Our coating customers measure film thickness with a water-cooled quartz crystal inside the vacuum chamber. They have one spare CF40 port for it, so I need a single feedthrough that takes the crystal's signal and both water lines, feed and return, through the wall. About 300 a year. We're a small vacuum-hardware shop working from bar and tube stock. There's no budget for dedicated dies or moulds, and one fitter does the assembly.

The port is standard ISO 3669: flange 69.85 mm across and 12.7 thick, six M6 bolts on 58.7, 2 mm copper gasket. Its neck has a 38 mm bore and is 60 mm long. The sensor's cable has a 10-32 miniature coax plug, and the oscillator cable outside is BNC (IEC 61169-8). Water runs in 3/16 inch (4.76 mm) tube, joined with compression unions or by welding. The inner water ends should be 80 to 100 mm in from the sealing face, to meet the sensor's own tubes. Outside, give them at least 110 mm behind the flange, but end them within 155 mm of the sealing face, so the unions clear a panel. Union nuts and the BNC plug are each 15 mm across; leave 5 mm between any two. Keep the plug 20 mm clear of the flange's back so a spanner gets in.

It has to hold 1e-9 mbar and leak less than 1e-9 mbar l/s of helium, bake at 400 °C (drained, cables off) and survive liquid nitrogen at -196 °C. Electrically, 400 V DC and 1.5 A, with the chamber open or pumped down. Water is up to 6 bar; at 0.5 l/min, feed and return together may lose 0.1 bar. A water leak into the chamber ruins the batch and the pump, so treat that as the worst failure. People will also yank the BNC cable: allow 100 N at the jack, straight or sideways.

# The design

**What the port and the bake dictate**

The port fixes the flange. Inside its knife edge, 41.9 mm across, I have to fit a coaxial line and two tubes. Air pushes on that circle with π/4 × 41.9² × 0.1 MPa = 138 N, which is nothing for 12.7 mm of steel. The harder cases are the 400 °C bake, water beside vacuum, and 100 N at the end of a slender jack.

The bake rules out elastomer seals, the best of which give up near 300 °C. Apart from the port's copper gasket, every vacuum joint is therefore welded or brazed, and the insulation is ceramic.

**Three lines through a 38 mm neck**

The obvious layout is a row with the connector in the middle. With 15 mm nuts and plug and 5 mm between them, each tube would stand 20 mm from the centre. Its outer side would be at 22.4 mm, and the neck ends at 19.

A triangle fits. The connector is 12.7 mm above the centre; the tubes are 9.7 below it and 22.4 apart. Each tube axis is 14.8 mm from the centre, so everything in the neck lies within 2 × (14.8 + 2.4) = 34.4 mm. Connector and tube axes are 25.0 mm apart. The price is that the connector's weld seam comes within 1.95 mm of the knife tip.

**Keeping water away from vacuum joints**

A union half on each face of the flange would be easy to fit, but it adds a joint between water and vacuum. Instead each line is one unbroken tube, brazed round its outside. If the braze leaks, air gets in, not water. The customer's own joints at the inner ends remain, and are best welded.

The tube is 4.76 × 0.75 mm in 304L, with a 3.26 mm bore. Low carbon matters because it goes through a furnace and is then wet. It is 228.6 mm long: 88.9 inside the sealing face and 127.0 behind the flange. The inner ends stand 28.9 mm beyond the neck, which leaves room there for union nuts. At 0.5 l/min the water moves at 1.0 m/s and loses about 0.03 bar over both tubes.

The flange holes are 4.9 mm, a gap of 0.07 a side. One turn of 1.1 mm fine silver wire holds 17.8 mm³ against 12.2 mm³ of gap, so a fillet remains. Silver melts at 962 °C, far above the bake, and contains no zinc or cadmium.

**Keeping the steel's shrinkage off the ceramic**

Alumina brazed straight into a stainless body is simplest. But cooling from about 960 °C, steel shrinks roughly 10 millionths per degree more than alumina: 5.9 × 10e-6 × 940 = 0.055 mm across the ceramic, enough to risk cracking it.

So the ceramic sits between two thin Kovar pieces that shrink much more nearly as it does: a sleeve on the vacuum end and a cap on the air end. Their walls are 0.4 mm and each laps the ceramic by 2 mm. A Kovar conductor, 1.5 mm thick, is brazed into the cap only, so it can grow freely towards the chamber.

The sleeve hangs by its rim, which is welded to a 0.5 mm lip on the body. In the bake the steel tries to grow 4.5 × 11.5e-6 × 380 = 0.02 mm a side more than the Kovar. The body's lip and 3.2 mm of free cup wall share that. Some local yielding is likely, so bake life needs a test.

**Welding the connector from the vacuum side**

A weld on the air face would be easier to reach, but it would leave a narrow, 10 mm deep gap open to vacuum, slowly giving off gas. I put the seam on the vacuum side and leave the gap open to air. The body's 13.95 mm shank enters a 14 mm counterbore and stops on a ledge.

Both edges are thinned so that a small laser bead will melt them: 0.43 mm on the body, 0.8 on the flange. The seam is 1.7 mm behind the sealing face. The tightened gasket's face is at 1.0, so 0.7 mm is left for the bead.

With 100 N sideways at the jack's mouth, the lever is 46.8 mm. The seam then carries 4680 / (π × 6.3²) = 38 N/mm. On the flange's lip, 0.45 mm wide and 0.8 thick, that is 38 × 0.45 / (0.8²/6) = 160 MPa, under 304's yield of about 205. This ignores help from the shank in its bore.

**Contacts that survive the heat**

Copper spring alloys soften in a 400 °C bake, so both sockets are nickel alloy 625, gilded over nickel. The rod is cold drawn to 1100 MPa yield. A brazing furnace would anneal it, so the sockets are laser welded on afterwards.

The cable end has two fingers for a 0.76 mm pin; the BNC end has four. Two loose alumina insulators surround the sockets. Each has 0.2 mm of end play for shrinkage and scatter. The sockets sit 0.3 mm behind the insulator tips, so they never stand proud.

**Making 300 a year without dies**

- Flange, body and shell are turned from 304 bar; flange and shell are finished on the mill. The knife edge is cut in the same chucking as its recess.
- Sleeve, cap and sockets are turned; the sockets' slits are wire-cut.
- The conductor is cut from wire and plunge ground, which asks for a plain stepped outline.
- Ceramics are pressed as plain blanks, cut green, fired and ground. That means no undercuts, and outside steps a wheel can reach. The seal's two bands are then metallised, as silver doesn't wet bare alumina.
- Tubes are sawn from stock; filler rings are coiled from wire.

Tube, bar, rod and wire are bought. Gasket, bolts and cables belong to the port.

**Stacking, brazing, then welding**

1. Stand the sleeve air end up. Stack filler, ceramic, filler, cap, conductor and filler, each on its own shoulder. Braze and helium test.
2. Braze the tubes into the flange, vacuum face up.
3. Weld both sockets to the conductor.
4. Drop the nose insulator into the body, seat the seal and weld its rim.
5. Add the BNC insulator and shell, and weld the seam.
6. Fit the connector from the air side and weld it from the vacuum side.
7. Test for leaks, continuity and voltage.

**Check against the brief**

- CF40 port, 38 mm neck: met, 34.4 mm.
- Inner water ends 80 to 100 mm in: met, 88.9.
- Outer ends at least 110 mm behind the flange, within 155 of the sealing face: met, 127.0 and 139.7.
- 5 mm between nuts and plug: met, 7.4 between tube nuts and 10.0 from nut to plug.
- 20 mm behind the flange for a spanner: met, 24.7 to the jack's shoulder.
- BNC and 10-32 interfaces: met by size; both to be gauged.
- 1e-9 mbar and the helium leak limit: to be tested on every unit.
- 400 °C and -196 °C: the materials bear the heat. Some heats of Kovar change structure in deep cold, so each bar is to be tested at -196 °C, and the seal over repeated cycles.
- 400 V: the smallest gap from centre line to earth is 0.65 mm, in the nose, or about 0.58 with a pin in. Met by distance in air and in high vacuum, with a withstand test to confirm. At millibar pressures air can break down near 330 V, so the voltage must be off during pump-down.
- 1.5 A: met, 1.5² × 0.028 Ω = about 0.06 W lost in the conductor and its two sockets.
- 6 bar: met; hoop stress is under 2 MPa.
- No water into the chamber: met within the feedthrough, whose tubes have no joint between water and vacuum; the customer's inner joints are outside its control.
- 0.1 bar water loss: met, about 0.03.
- 100 N at the jack: sideways, 160 MPa in the flange's lip, under yield by this sum; the weld, and a straight pull on the studs in their 0.51 mm wall, to be tested.
- 300 a year without dedicated dies or moulds: met. One fitter must finish about six a week; the time for that is to be tested.

I rate the unit a step above the brief, at 500 V, 2 A, -200 to 450 °C and 1e-10 mbar, subject to the same tests.

The trade-offs are mine. About 11 N at a tube's outer end bends it, so the unit is carried by its flange, and the water lines outside need a support of their own, which isn't in the model yet. A BNC finger may see about 1000 MPa at the worst run-out, close to yield, and needs a test. The sensor cable must be screwed on before the flange is bolted up, so taking it off for a 400 °C bake means unbolting the flange and parting the inner water joints, or drawing the sensor back too if they are welded. Whether the customer's sensor allows that is still to be asked, before the joint is chosen. Nothing inside can be repaired: a leaking unit is replaced whole.

design.py (build123d, millimetres) builds the pieces and their assembly, and ends with product, the parts list, where each made piece names the folder of its shop programs. Its other words: bodies: what moves as one, the first standing still; joins: how the copies of a body hold; order: each copy with the way it comes from, and how far; stands: false if it is held, hung or bolted down; mounted: what a wall, door or bench holds; set: formed after fitting; part_of: the larger machine; yearly: how many are made in a year; spec: the ratings, loads, sizes and flows of such a product.

FILE: design.py
from math import radians, tan

from build123d import *

# Sizes along z count from the flange's vacuum face toward the air side; braze rings stand on their own z = 0.

# Flange: CF40, ISO 3669
FLANGE_D, FLANGE_T, FLANGE_CHAMFER = 69.85, 12.7, 0.75
BOLT_N, BOLT_D, BOLT_CIRCLE = 6, 6.7, 58.7
RECESS_D, FLOOR_Z = 48.3, 1.2
KNIFE_D, KNIFE_Z, KNIFE_FLANK = 41.9, 0.65, 20
RECESS_LAND, LAND_FALL, RECESS_CORNER = 0.9, 0.06, 0.2  # the tool's tip, deeper than the gasket reaches
FLANK_Z = KNIFE_Z + ((RECESS_D - KNIFE_D) / 2 - RECESS_LAND) * tan(radians(KNIFE_FLANK))
RIM_GROOVE_R, RIM_GROOVE_DEPTH = 0.5, 0.2
LEAK_W, LEAK_DEPTH = 2.5, 0.5

# Water tubes: 3/16 inch, for compression unions or welding
TUBE_D, TUBE_WALL, TUBE_L, TUBE_PROUD = 4.76, 0.75, 228.6, 88.9
TUBE_PITCH, TUBE_DROP, TUBE_FILLET = 22.4, 9.7, 1.2
TUBE_HOLE_D, TUBE_SINK = 4.9, 0.2  # braze gap and its lead-in
TUBE_RING_D, TUBE_WIRE = 4.85, 1.1  # one turn of filler, loose on a tube at its largest
TUBE_AT = [(TUBE_DROP, side * TUBE_PITCH / 2) for side in (-1, 1)]
TUBE_ENDS = (-TUBE_PROUD, TUBE_L - TUBE_PROUD)

# Connector body; its nose is a 10-32 UNF miniature coaxial jack
COAX_AT, BARREL_D = (-12.7, 0), 12.6
BOSS_D, RELIEF_W, LIP_SEAT_D, WELD_SINK_D = 8.7, 1.5, 12.6, 13.5
WELD_Z, RELIEF_Z = FLOOR_Z + 0.5, 2.7  # the seam is sunk: its bead clears gasket and knife edge
COAX_HOLE_D, LIP_Z, SEAT_PLAY = 14, 2.5, 0.05  # bored from the air side, it leaves the flange a weld lip
NOSE_D, NOSE_PITCH, NOSE_Z, NOSE_CHAMFER = 4.83, 0.794, -4.6, 0.5
NECK_D, NECK_Z = 3.8, -1.6
NOSE_MOUTH_D, NOSE_MOUTH_Z = 3, -3.6
NOSE_BORE_D, CAVITY_D, CAVITY_Z = 2.8, 6.5, 2.7
SEAM_Z, SPIGOT_SEAT_D, SPIGOT_Z = 14.7, 11, 16.2
RIM_D, RIM_SEAT_D, POCKET_Z, RIM_Z = 10, 9, 13, 20  # a thin lip beyond the spigot takes the sleeve's weld

# Shell: BNC jack, IEC 61169-8
BNC_D, BNC_Z, BARREL_Z, EDGE = 9.65, 48.5, 37.4, 0.2
BNC_MOUTH_D, BNC_MOUTH_Z, BNC_BORE_D, REFERENCE_Z = 8.4, BNC_Z - 1, 8.13, BNC_Z - 8.4
STUD_D, STUD_SPAN, STUD_Z = 2, 11, BNC_Z - 4.25
STUD_GROOVE_R, STUD_GROOVE_D = 1.5, 9.15
STUD_FLAT_D = 4  # a flat round each stud
SHELL_BORE_D, LEDGE_D, LEDGE_Z, BEAD_ROOM = 8.2, 7, 39.3, 0.5

# Ceramic-to-metal seal: brazed air end up, each piece and each ring of filler lying on a shoulder
SEAL_SEAT_D, BRAZE_PLAY, SEAL_WALL, SEAL_LAP = 6, 0.05, 0.4, 2
SEAL_WIRE, PIN_WIRE = 0.5, 0.4  # one turn of filler holds over twice its gap
CERAMIC_D, CERAMIC_BORE_D, CERAMIC_FROM, CERAMIC_TO = SEAL_SEAT_D - 2 * BRAZE_PLAY, 1.7, 14, 28
COLLAR_D, BAND_L = 7.1, SEAL_LAP + SEAL_WIRE + BRAZE_PLAY  # a bare collar between two metallised bands
SLEEVE_FROM, SLEEVE_TO, SLEEVE_BORE_D, PILOT_Z = CERAMIC_FROM - SEAL_WALL, RIM_Z + 0.5, 4.6, RIM_Z - 0.8
LAP_D, CUP_D, CUP_Z = SEAL_SEAT_D + 2 * SEAL_WALL, 8.5, CERAMIC_FROM + SEAL_LAP
CAP_FROM, CAP_TO, HUB_D, HUB_TO = CERAMIC_TO - SEAL_LAP, 28.5, 3.2, 31
PIN_D, PIN_FROM, TENON_D, TENON_Z, PIN_TO = 1.5, 4.4, 1.4, 34.5, 36.5

# Sockets: each grip is narrower than its plug's pin (0.76 and 1.32 at least), so the fingers press
SOCKET_D, SOCKET_LAP, GRIP_L = 2.2, 2.5, 0.65
LEAD_IN, LEAD_ANGLE = 0.2, 30  # a side; with these slits a pin would lock only at a friction over 0.85
LEAD_L = LEAD_IN / tan(radians(LEAD_ANGLE))
NOSE_SOCKET_D, NOSE_SOCKET_BORE_D, NOSE_GRIP_D, NOSE_SLIT_W, NOSE_SLIT_L = 1.5, 0.85, 0.65, 0.5, 6.4
BNC_SOCKET_BORE_D, BNC_GRIP_D, BNC_SLIT_W, BNC_SLIT_L = TENON_D + SEAT_PLAY, 1.15, 0.35, 7.5

# End insulators, ground; their end play takes -200 C, weld shrinkage and the stack's scatter, and is less than the set-back
NOSE_END_PLAY, BNC_END_PLAY, SET_BACK = 0.2, 0.2, 0.3
STEM_D, STEM_BORE_D, STEM_BORE_Z, GUIDE_D = 2.6, 1.8, 3.5, SOCKET_D + 0.1
HEAD_D, HEAD_TO = CAVITY_D - SEAT_PLAY, SLEEVE_FROM - NOSE_END_PLAY
BASE_D, BASE_FROM, STEP_D = SHELL_BORE_D - SEAT_PLAY, CAP_TO + BNC_END_PLAY, LEDGE_D - 0.2
BNC_CORE_D, BNC_CORE_BORE_D, BNC_CORE_Z = 4.6, 2.65, REFERENCE_Z + 5.2
NOSE_TIP_Z, NOSE_STEP_Z, BNC_TIP_Z = NOSE_MOUTH_Z + SET_BACK, PIN_FROM - 0.4, BNC_CORE_Z - SET_BACK

UP = (Align.CENTER, Align.CENTER, Align.MIN)


def half_section(z, *steps):
    """Half of a stepped round that starts at z; a step is (diameter, the z where it ends)."""
    points = [(0, z)]
    for d, end in steps:
        points += [(d / 2, points[-1][1]), (d / 2, end)]
    return Polygon(*points, (0, points[-1][1]), align=None)


def rim(part, d, z):
    """The round edge of diameter d at the height z."""
    circles = part.edges().filter_by(GeomType.CIRCLE)
    return circles.filter_by(lambda e: abs(2 * e.radius - d) + abs(e.arc_center.Z - z) < 0.001)


def make_flange():
    with BuildPart() as p:
        Cylinder(FLANGE_D / 2, FLANGE_T, align=UP)
        chamfer(p.edges().filter_by(GeomType.CIRCLE), FLANGE_CHAMFER)
        with BuildSketch(Plane.XZ) as recess:  # gasket recess with knife edge, and the groove round the rim
            Polygon((0, 0), (RECESS_D / 2, 0), (RECESS_D / 2, FLANK_Z + LAND_FALL), (RECESS_D / 2 - RECESS_LAND, FLANK_Z),
                    (KNIFE_D / 2, KNIFE_Z), (KNIFE_D / 2, FLOOR_Z), (0, FLOOR_Z), align=None)
            fillet(recess.vertices().sort_by(Axis.Y)[-1], RECESS_CORNER)
            with Locations((FLANGE_D / 2 - RIM_GROOVE_DEPTH + RIM_GROOVE_R, FLANGE_T / 2)):
                Circle(RIM_GROOVE_R)
        revolve(mode=Mode.SUBTRACT)
        Box(LEAK_W, FLANGE_D, LEAK_DEPTH, align=UP, mode=Mode.SUBTRACT)  # leak-check grooves
        with PolarLocations(BOLT_CIRCLE / 2, BOLT_N):
            Hole(BOLT_D / 2)
        chamfer(rim(p, BOLT_D, 0) + rim(p, BOLT_D, FLANGE_T), EDGE)
        with Locations(*TUBE_AT):
            Hole(TUBE_HOLE_D / 2)
        chamfer(rim(p, TUBE_HOLE_D, FLOOR_Z), TUBE_SINK)
        with Locations((*COAX_AT, FLANGE_T)):
            CounterBoreHole(LIP_SEAT_D / 2, COAX_HOLE_D / 2, FLANGE_T - LIP_Z)
        with Locations(COAX_AT):
            Cylinder(WELD_SINK_D / 2, WELD_Z, align=UP, mode=Mode.SUBTRACT)
        chamfer(rim(p, LIP_SEAT_D, LIP_Z), EDGE)
    return p.part


def make_water_tube():
    with BuildPart() as p:
        with BuildSketch(Plane.XY.offset(-TUBE_PROUD)):
            Circle(TUBE_D / 2)
            Circle(TUBE_D / 2 - TUBE_WALL, mode=Mode.SUBTRACT)
        extrude(amount=TUBE_L)
        for z in TUBE_ENDS:
            chamfer(rim(p, TUBE_D, z), EDGE)
    return p.part


def make_tube_braze_ring():
    # A turn of wire, melted to a fillet; the filler that runs on into the gap is drawn in the fillet
    outer_d = TUBE_RING_D + 2 * TUBE_FILLET
    with BuildPart() as p:
        Cylinder(outer_d / 2, TUBE_FILLET, align=UP)
        Hole(TUBE_RING_D / 2)
        chamfer(rim(p, outer_d, TUBE_FILLET), TUBE_FILLET - EDGE)
    return p.part


def wire_ring(d, wire):
    """Filler wire round a diameter d, on the face z = 0."""
    with BuildPart() as p:
        with BuildSketch(Plane.XZ), Locations(((d + wire) / 2, wire / 2)):
            Circle(wire / 2)  # as laid on, before it melts into the joint
        revolve()
    return p.part


def make_seal_braze_ring():
    return wire_ring(CERAMIC_D, SEAL_WIRE)


def make_pin_braze_ring():
    return wire_ring(SOCKET_D, PIN_WIRE)


def make_connector_body():
    shank_d, spigot_d = COAX_HOLE_D - SEAT_PLAY, SPIGOT_SEAT_D - SEAT_PLAY
    with BuildPart() as p:
        with BuildSketch(Plane.XZ):
            half_section(NOSE_Z, (NOSE_D, NECK_Z), (NECK_D, FLOOR_Z), (BOSS_D, WELD_Z), (LIP_SEAT_D - SEAT_PLAY, LIP_Z),
                         (shank_d, FLANGE_T), (BARREL_D, SEAM_Z), (spigot_d, SPIGOT_Z), (RIM_D, RIM_Z))
        revolve()
        with BuildSketch(Plane.XZ):
            half_section(NOSE_Z, (NOSE_MOUTH_D, NOSE_MOUTH_Z), (NOSE_BORE_D, CAVITY_Z),
                         (CAVITY_D, POCKET_Z), (RIM_SEAT_D, RIM_Z))
        revolve(mode=Mode.SUBTRACT)
        with BuildSketch(Plane.XY.offset(WELD_Z)):  # the relief leaves a thin lip to weld
            Circle(BOSS_D / 2 + RELIEF_W)
            Circle(BOSS_D / 2, mode=Mode.SUBTRACT)
        extrude(amount=RELIEF_Z - WELD_Z, mode=Mode.SUBTRACT)
        chamfer(rim(p, NOSE_D, NOSE_Z), NOSE_CHAMFER)
        chamfer(rim(p, shank_d, LIP_Z) + rim(p, spigot_d, SPIGOT_Z), EDGE)
        chamfer(rim(p, NOSE_BORE_D, CAVITY_Z) + rim(p, CAVITY_D, POCKET_Z) + rim(p, RIM_SEAT_D, RIM_Z), EDGE)
    return p.part


def make_bnc_shell():
    with BuildPart() as p:
        with BuildSketch(Plane.XZ):
            half_section(SEAM_Z, (BARREL_D, BARREL_Z), (BNC_D, BNC_Z))
            with Locations((STUD_GROOVE_D / 2 + STUD_GROOVE_R, STUD_Z)):
                Circle(STUD_GROOVE_R, mode=Mode.SUBTRACT)
        revolve()
        with BuildSketch(Plane.XZ):
            half_section(SEAM_Z, (SPIGOT_SEAT_D, SLEEVE_TO + BEAD_ROOM), (SHELL_BORE_D, LEDGE_Z),
                         (LEDGE_D, REFERENCE_Z), (BNC_BORE_D, BNC_Z))
            Polygon((BNC_BORE_D / 2, BNC_MOUTH_Z - 2 * EDGE), (BNC_MOUTH_D / 2, BNC_MOUTH_Z),
                    (BNC_MOUTH_D / 2, BNC_Z), (BNC_BORE_D / 2, BNC_Z), align=None)
        revolve(mode=Mode.SUBTRACT)
        chamfer(rim(p, BNC_D, BNC_Z) + rim(p, BNC_MOUTH_D, BNC_Z) + rim(p, BARREL_D, BARREL_Z), EDGE)
        chamfer(rim(p, SPIGOT_SEAT_D, SEAM_Z), EDGE)
        for side in (-1, 1):  # bayonet studs
            with BuildSketch(Plane((side * STUD_GROOVE_D / 2, 0, STUD_Z), z_dir=(side, 0, 0))):
                Circle(STUD_FLAT_D / 2)
            extrude(amount=STUD_D, mode=Mode.SUBTRACT)
            with BuildSketch(Plane((side * STUD_SPAN / 2, 0, STUD_Z), z_dir=(-side, 0, 0))):
                Circle(STUD_D / 2)
            extrude(amount=(STUD_SPAN - BNC_MOUTH_D) / 2)
    return p.part


def make_seal_insulator(stock=0):
    with BuildPart() as p:
        with BuildSketch(Plane.XZ):
            half_section(CERAMIC_FROM - stock, (CERAMIC_D + 2 * stock, CERAMIC_FROM + BAND_L - stock),
                         (COLLAR_D + 2 * stock, CERAMIC_TO - BAND_L + stock), (CERAMIC_D + 2 * stock, CERAMIC_TO + stock))
        revolve()
        chamfer(p.edges().group_by(Axis.Z)[0] + p.edges().group_by(Axis.Z)[-1], EDGE + 2 * stock)
        Hole(CERAMIC_BORE_D / 2, CERAMIC_TO + stock)
    return p.part


def make_seal_sleeve():
    """A cup that hangs by its rim and flexes in a bake; the ceramic stands square on its ledge."""
    with BuildPart() as p:
        with BuildSketch(Plane.XZ):
            half_section(SLEEVE_FROM, (LAP_D, CUP_Z - SEAL_WALL), (CUP_D, PILOT_Z), (RIM_SEAT_D - SEAT_PLAY, RIM_Z),
                         (RIM_D, SLEEVE_TO))
        revolve()
        with BuildSketch(Plane.XZ):
            half_section(SLEEVE_FROM, (SLEEVE_BORE_D, CERAMIC_FROM), (SEAL_SEAT_D, CUP_Z),
                         (CUP_D - 2 * SEAL_WALL, SLEEVE_TO))
        revolve(mode=Mode.SUBTRACT)
    return p.part


def make_seal_cap():
    with BuildPart() as p:
        with BuildSketch(Plane.XZ):
            half_section(CAP_FROM, (LAP_D, CAP_TO), (HUB_D, HUB_TO))
        revolve()
        with BuildSketch(Plane.XZ):
            half_section(CAP_FROM, (SEAL_SEAT_D, CERAMIC_TO), (PIN_D + BRAZE_PLAY, HUB_TO))
        revolve(mode=Mode.SUBTRACT)
        chamfer(rim(p, PIN_D + BRAZE_PLAY, HUB_TO), EDGE / 2)
    return p.part


def make_conductor():
    """Its collar lies on the cap's hub, and is the BNC socket's stop."""
    with BuildPart() as p:
        with BuildSketch(Plane.XZ):
            half_section(PIN_FROM, (PIN_D, HUB_TO), (SOCKET_D, TENON_Z), (TENON_D, PIN_TO))
        revolve()
    return p.part


def make_nose_socket():
    with BuildPart() as p:
        with BuildSketch(Plane.XZ):
            half_section(NOSE_TIP_Z, (NOSE_SOCKET_D, NOSE_STEP_Z), (SOCKET_D, PIN_FROM + SOCKET_LAP))
        revolve()
        with BuildSketch(Plane.XZ):
            half_section(NOSE_TIP_Z, (NOSE_GRIP_D, NOSE_TIP_Z + GRIP_L), (NOSE_SOCKET_BORE_D, PIN_FROM),
                         (PIN_D + SEAT_PLAY, PIN_FROM + SOCKET_LAP))
        revolve(mode=Mode.SUBTRACT)
        chamfer(rim(p, NOSE_GRIP_D, NOSE_TIP_Z), LEAD_IN, LEAD_L, reference=p.faces().sort_by(Axis.Z)[0])
        with Locations((0, 0, NOSE_TIP_Z)):  # two fingers
            Box(NOSE_SLIT_W, 2 * SOCKET_D, NOSE_SLIT_L, align=UP, mode=Mode.SUBTRACT)
    return p.part


def make_bnc_socket():
    with BuildPart() as p:
        with BuildSketch(Plane.XZ):
            half_section(TENON_Z, (SOCKET_D, BNC_TIP_Z))
        revolve()
        with BuildSketch(Plane.XZ):
            half_section(TENON_Z, (BNC_SOCKET_BORE_D, BNC_TIP_Z - GRIP_L), (BNC_GRIP_D, BNC_TIP_Z))
        revolve(mode=Mode.SUBTRACT)
        chamfer(rim(p, BNC_GRIP_D, BNC_TIP_Z), LEAD_IN, LEAD_L, reference=p.faces().sort_by(Axis.Z)[-1])
        with Locations((0, 0, BNC_TIP_Z - BNC_SLIT_L)), PolarLocations(0, 2, angular_range=180):  # four fingers
            Box(BNC_SLIT_W, 2 * SOCKET_D, BNC_SLIT_L, align=UP, mode=Mode.SUBTRACT)
    return p.part


def make_nose_insulator(stock=0):
    """The long head bears in the body and centres the socket's barrel; the thin stem stands free."""
    head_d, head_from, end = HEAD_D + 2 * stock, CAVITY_Z - stock, HEAD_TO + stock
    with BuildPart() as p:
        with BuildSketch(Plane.XZ):
            half_section(NOSE_MOUTH_Z - stock, (STEM_D + 2 * stock, head_from), (head_d, end))
        revolve()
        with BuildSketch(Plane.XZ):
            half_section(NOSE_MOUTH_Z - stock, (STEM_BORE_D, STEM_BORE_Z), (GUIDE_D - stock, end))
        revolve(mode=Mode.SUBTRACT)
        chamfer(rim(p, head_d, head_from) + rim(p, head_d, end), EDGE + 2 * stock)
        chamfer(rim(p, STEM_BORE_D, STEM_BORE_Z), EDGE - stock / 2)  # lead-ins for the socket
        chamfer(rim(p, GUIDE_D - stock, end), EDGE + 1.5 * stock)
        fillet(rim(p, STEM_D + 2 * stock, head_from), EDGE)
    return p.part


def make_bnc_insulator(stock=0):
    base_d, start, base_to = BASE_D + 2 * stock, BASE_FROM - stock, LEDGE_Z + stock
    with BuildPart() as p:
        with BuildSketch(Plane.XZ):
            half_section(start, (base_d, base_to), (STEP_D + 2 * stock, REFERENCE_Z + stock),
                         (BNC_CORE_D + 2 * stock, BNC_CORE_Z + stock))
        revolve()
        with BuildSketch(Plane.XZ):
            half_section(start, (HUB_D + BEAD_ROOM, HUB_TO + 2 * BEAD_ROOM), (BNC_CORE_BORE_D, BNC_CORE_Z + stock))
        revolve(mode=Mode.SUBTRACT)
        chamfer(rim(p, base_d, start) + rim(p, base_d, base_to), EDGE + 2 * stock)
        chamfer(rim(p, BNC_CORE_BORE_D, HUB_TO + 2 * BEAD_ROOM), 2 * EDGE)  # lead-in for the socket
    return p.part


if __name__ == "__main__":
    on_rim = Location((0, 0, FLANGE_D / 2), (0, 90, 0))
    coax = on_rim * Location(COAX_AT)
    water_tube, tube_ring, seal_ring = make_water_tube(), make_tube_braze_ring(), make_seal_braze_ring()
    assembly = Compound(children=[
        on_rim * make_flange(),  # Flange-1
        *[on_rim * Location(at) * water_tube for at in TUBE_AT],  # Water tube
        *[on_rim * Location((*at, FLOOR_Z), (180, 0, 0)) * tube_ring for at in TUBE_AT],  # Tube braze ring
        coax * make_connector_body(),  # Connector body-1
        coax * make_bnc_shell(),  # BNC shell-1
        coax * make_seal_insulator(),  # Seal insulator-1
        coax * make_seal_sleeve(),  # Seal sleeve-1
        coax * make_seal_cap(),  # Seal cap-1
        coax * make_conductor(),  # Conductor-1
        coax * Location((0, 0, CUP_Z)) * seal_ring,  # Seal braze ring-1
        coax * Location((0, 0, CERAMIC_TO - BAND_L)) * seal_ring,  # Seal braze ring-2
        coax * Location((0, 0, HUB_TO)) * make_pin_braze_ring(),  # Pin braze ring-1
        coax * make_nose_socket(),  # Nose socket-1
        coax * make_bnc_socket(),  # BNC socket-1
        coax * make_nose_insulator(),  # Nose insulator-1
        coax * make_bnc_insulator(),  # BNC insulator-1
    ])

STAINLESS = {"material": "stainless steel 304", "finish": "stainless steel"}
TUBING = {**STAINLESS, "material": "stainless steel 304L"}  # low carbon: it is furnace brazed, then wet
SEAL_ALLOY = {"material": "nickel alloy Kovar", "finish": "nickel"}
SPRING_ALLOY = {"material": "nickel alloy 625", "finish": "gold"}
SPRING_TEMPER = "cold drawn, yield 1100 MPa at least"  # the sockets' rod; they go on after the furnace
ALUMINA = {"material": "ceramic Al2O3", "finish": "white ceramic"}
FILLER = {"material": "fine silver", "finish": "#e0d4b4 metal"}
VACUUM_SIDE, AIR_SIDE = [-1, 0, 0], [1, 0, 0]
TUBE_MOUTHS = (TUBE_ENDS[1] - 1, TUBE_ENDS[0] + 1)


def place(at, z):
    """A point on a tube's or the connector's axis, in the product's frame."""
    return [z, at[1], FLANGE_D / 2 - at[0]]


product = {
    "name": "Crystal sensor feedthrough, BNC, CF40",
    "yearly": 300,
    "pieces": {
        "Flange": {"folder": "flange", **STAINLESS},
        "Water tube": {"folder": "water_tube", **TUBING},
        "Tube braze ring": {"folder": "tube_braze_ring", **FILLER, "set": True},
        "Connector body": {"folder": "connector_body", **STAINLESS, "threads": [
            {"male": True, "d": NOSE_D, "pitch": NOSE_PITCH, "from": [0, 0, NOSE_Z], "to": [0, 0, NECK_Z]}]},
        "BNC shell": {"folder": "bnc_shell", **STAINLESS},
        "Seal insulator": {"folder": "seal_insulator", **ALUMINA},
        "Seal sleeve": {"folder": "seal_sleeve", **SEAL_ALLOY},
        "Seal cap": {"folder": "seal_cap", **SEAL_ALLOY},
        "Conductor": {"folder": "conductor", **SEAL_ALLOY},
        "Seal braze ring": {"folder": "seal_braze_ring", **FILLER},
        "Pin braze ring": {"folder": "pin_braze_ring", **FILLER},
        "Nose socket": {"folder": "nose_socket", **SPRING_ALLOY},
        "BNC socket": {"folder": "bnc_socket", **SPRING_ALLOY},
        "Nose insulator": {"folder": "nose_insulator", **ALUMINA},
        "BNC insulator": {"folder": "bnc_insulator", **ALUMINA},
    },
    "bodies": {"feedthrough": ["Flange-1"]},
    "joins": [
        *[[f"Water tube-{i}", "Flange-1", "braze"] for i in (1, 2)],
        # Each braze ring is its joint's filler and wets both pieces; it is listed with one
        *[[f"Tube braze ring-{i}", f"Water tube-{i}", "braze"] for i in (1, 2)],
        ["Seal sleeve-1", "Seal insulator-1", "braze"],
        ["Seal cap-1", "Seal insulator-1", "braze"],
        ["Conductor-1", "Seal cap-1", "braze"],
        ["Seal braze ring-1", "Seal sleeve-1", "braze"],
        ["Seal braze ring-2", "Seal cap-1", "braze"],
        ["Pin braze ring-1", "Seal cap-1", "braze"],
        ["Nose socket-1", "Conductor-1", "weld"],  # three laser spots on the barrel's end, which leave it vented
        ["BNC socket-1", "Conductor-1", "weld"],  # this and the next three: pulsed laser, beads 0.8 wide at most
        ["Seal sleeve-1", "Connector body-1", "weld"],
        ["BNC shell-1", "Connector body-1", "weld"],
        ["Connector body-1", "Flange-1", "weld"],
    ],
    "order": [  # the flange is brazed vacuum face up, on a stand that sets the tubes' ends
        {"put": ["Flange-1"]},
        {"put": ["Water tube-1", "Water tube-2"], "from": AIR_SIDE, "travel": 105},
        {"put": ["Tube braze ring-1", "Tube braze ring-2"], "from": VACUUM_SIDE, "travel": 95},
        {"group": "seal", "steps": [
            {"put": ["Seal sleeve-1"]},
            {"put": ["Seal braze ring-1"], "from": AIR_SIDE, "travel": 10},
            {"put": ["Seal insulator-1"], "from": AIR_SIDE, "travel": 10},
            {"put": ["Seal braze ring-2"], "from": AIR_SIDE, "travel": 5},
            {"put": ["Seal cap-1"], "from": AIR_SIDE, "travel": 5},
            {"put": ["Conductor-1"], "from": AIR_SIDE, "travel": 30},
            {"put": ["Pin braze ring-1"], "from": AIR_SIDE, "travel": 15}]},
        {"group": "insert", "steps": [
            {"put": ["@seal"]},
            {"put": ["Nose socket-1"], "from": VACUUM_SIDE, "travel": 5},
            {"put": ["BNC socket-1"], "from": AIR_SIDE, "travel": 5}]},
        {"group": "connector", "steps": [
            {"put": ["Connector body-1"]},
            {"put": ["Nose insulator-1"], "from": AIR_SIDE, "travel": 25},
            {"put": ["@insert"], "from": AIR_SIDE, "travel": 25},
            {"put": ["BNC insulator-1"], "from": AIR_SIDE, "travel": 20},
            {"put": ["BNC shell-1"], "from": AIR_SIDE, "travel": 35}]},
        {"put": ["@connector"], "from": AIR_SIDE, "travel": 145},
    ],
    "stands": False,
    "mounted": ["Flange-1"],
    "part_of": "vacuum coating chamber",
    "spec": {
        "size": [TUBE_L, FLANGE_D, FLANGE_D],
        "grams": 400,
        "mates": [
            ["Flange-1", "CF40 flange", place((0, 0), 0), VACUUM_SIDE],
            ["BNC shell-1", "BNC jack", place(COAX_AT, BNC_Z), AIR_SIDE],
            ["Connector body-1", "10-32 UNF", place(COAX_AT, NOSE_Z), VACUUM_SIDE],
            *[[f"Water tube-{i}", f"weld end {TUBE_D}", place(at, z), way]
              for i, at in enumerate(TUBE_AT, 1) for z, way in zip(TUBE_ENDS, (VACUUM_SIDE, AIR_SIDE))],
        ],
        "vacuum": ["Flange-1", "Water tube-1", "Water tube-2", "Tube braze ring-1", "Tube braze ring-2",
                   "Connector body-1", "Seal sleeve-1", "Seal insulator-1", "Seal cap-1", "Conductor-1",
                   "Seal braze ring-1", "Seal braze ring-2", "Pin braze ring-1", "Nose socket-1", "Nose insulator-1"],
        "mbar": 1e-10, "bake_c": 450, "range_c": [-200, 450], "volts": 500, "amps": 2,  # DC ratings; it has no supply
        "wetted": ["Water tube-1", "Water tube-2"], "meets": ["water"], "bar": 6,
        "flows": [{"of": "water", "bar": 6, "bore": 3.2, "in": place(at, start), "out": place(at, end)}
                  for at, (start, end) in zip(TUBE_AT, (TUBE_MOUTHS, TUBE_MOUTHS[::-1]))],  # feed and return
        "loads": [*[{"in": f"Water tube-{i}", "bar": 6} for i in (1, 2)],
                  {"on": "Flange-1", "newtons": 140, "way": VACUUM_SIDE},  # 1 bar within the knife edge
                  {"on": "BNC shell-1", "newtons": 100, "way": AIR_SIDE},
                  {"on": "BNC shell-1", "newtons": 100, "way": [0, 0, -1], "at": place(COAX_AT, BNC_Z)}],
    },
}
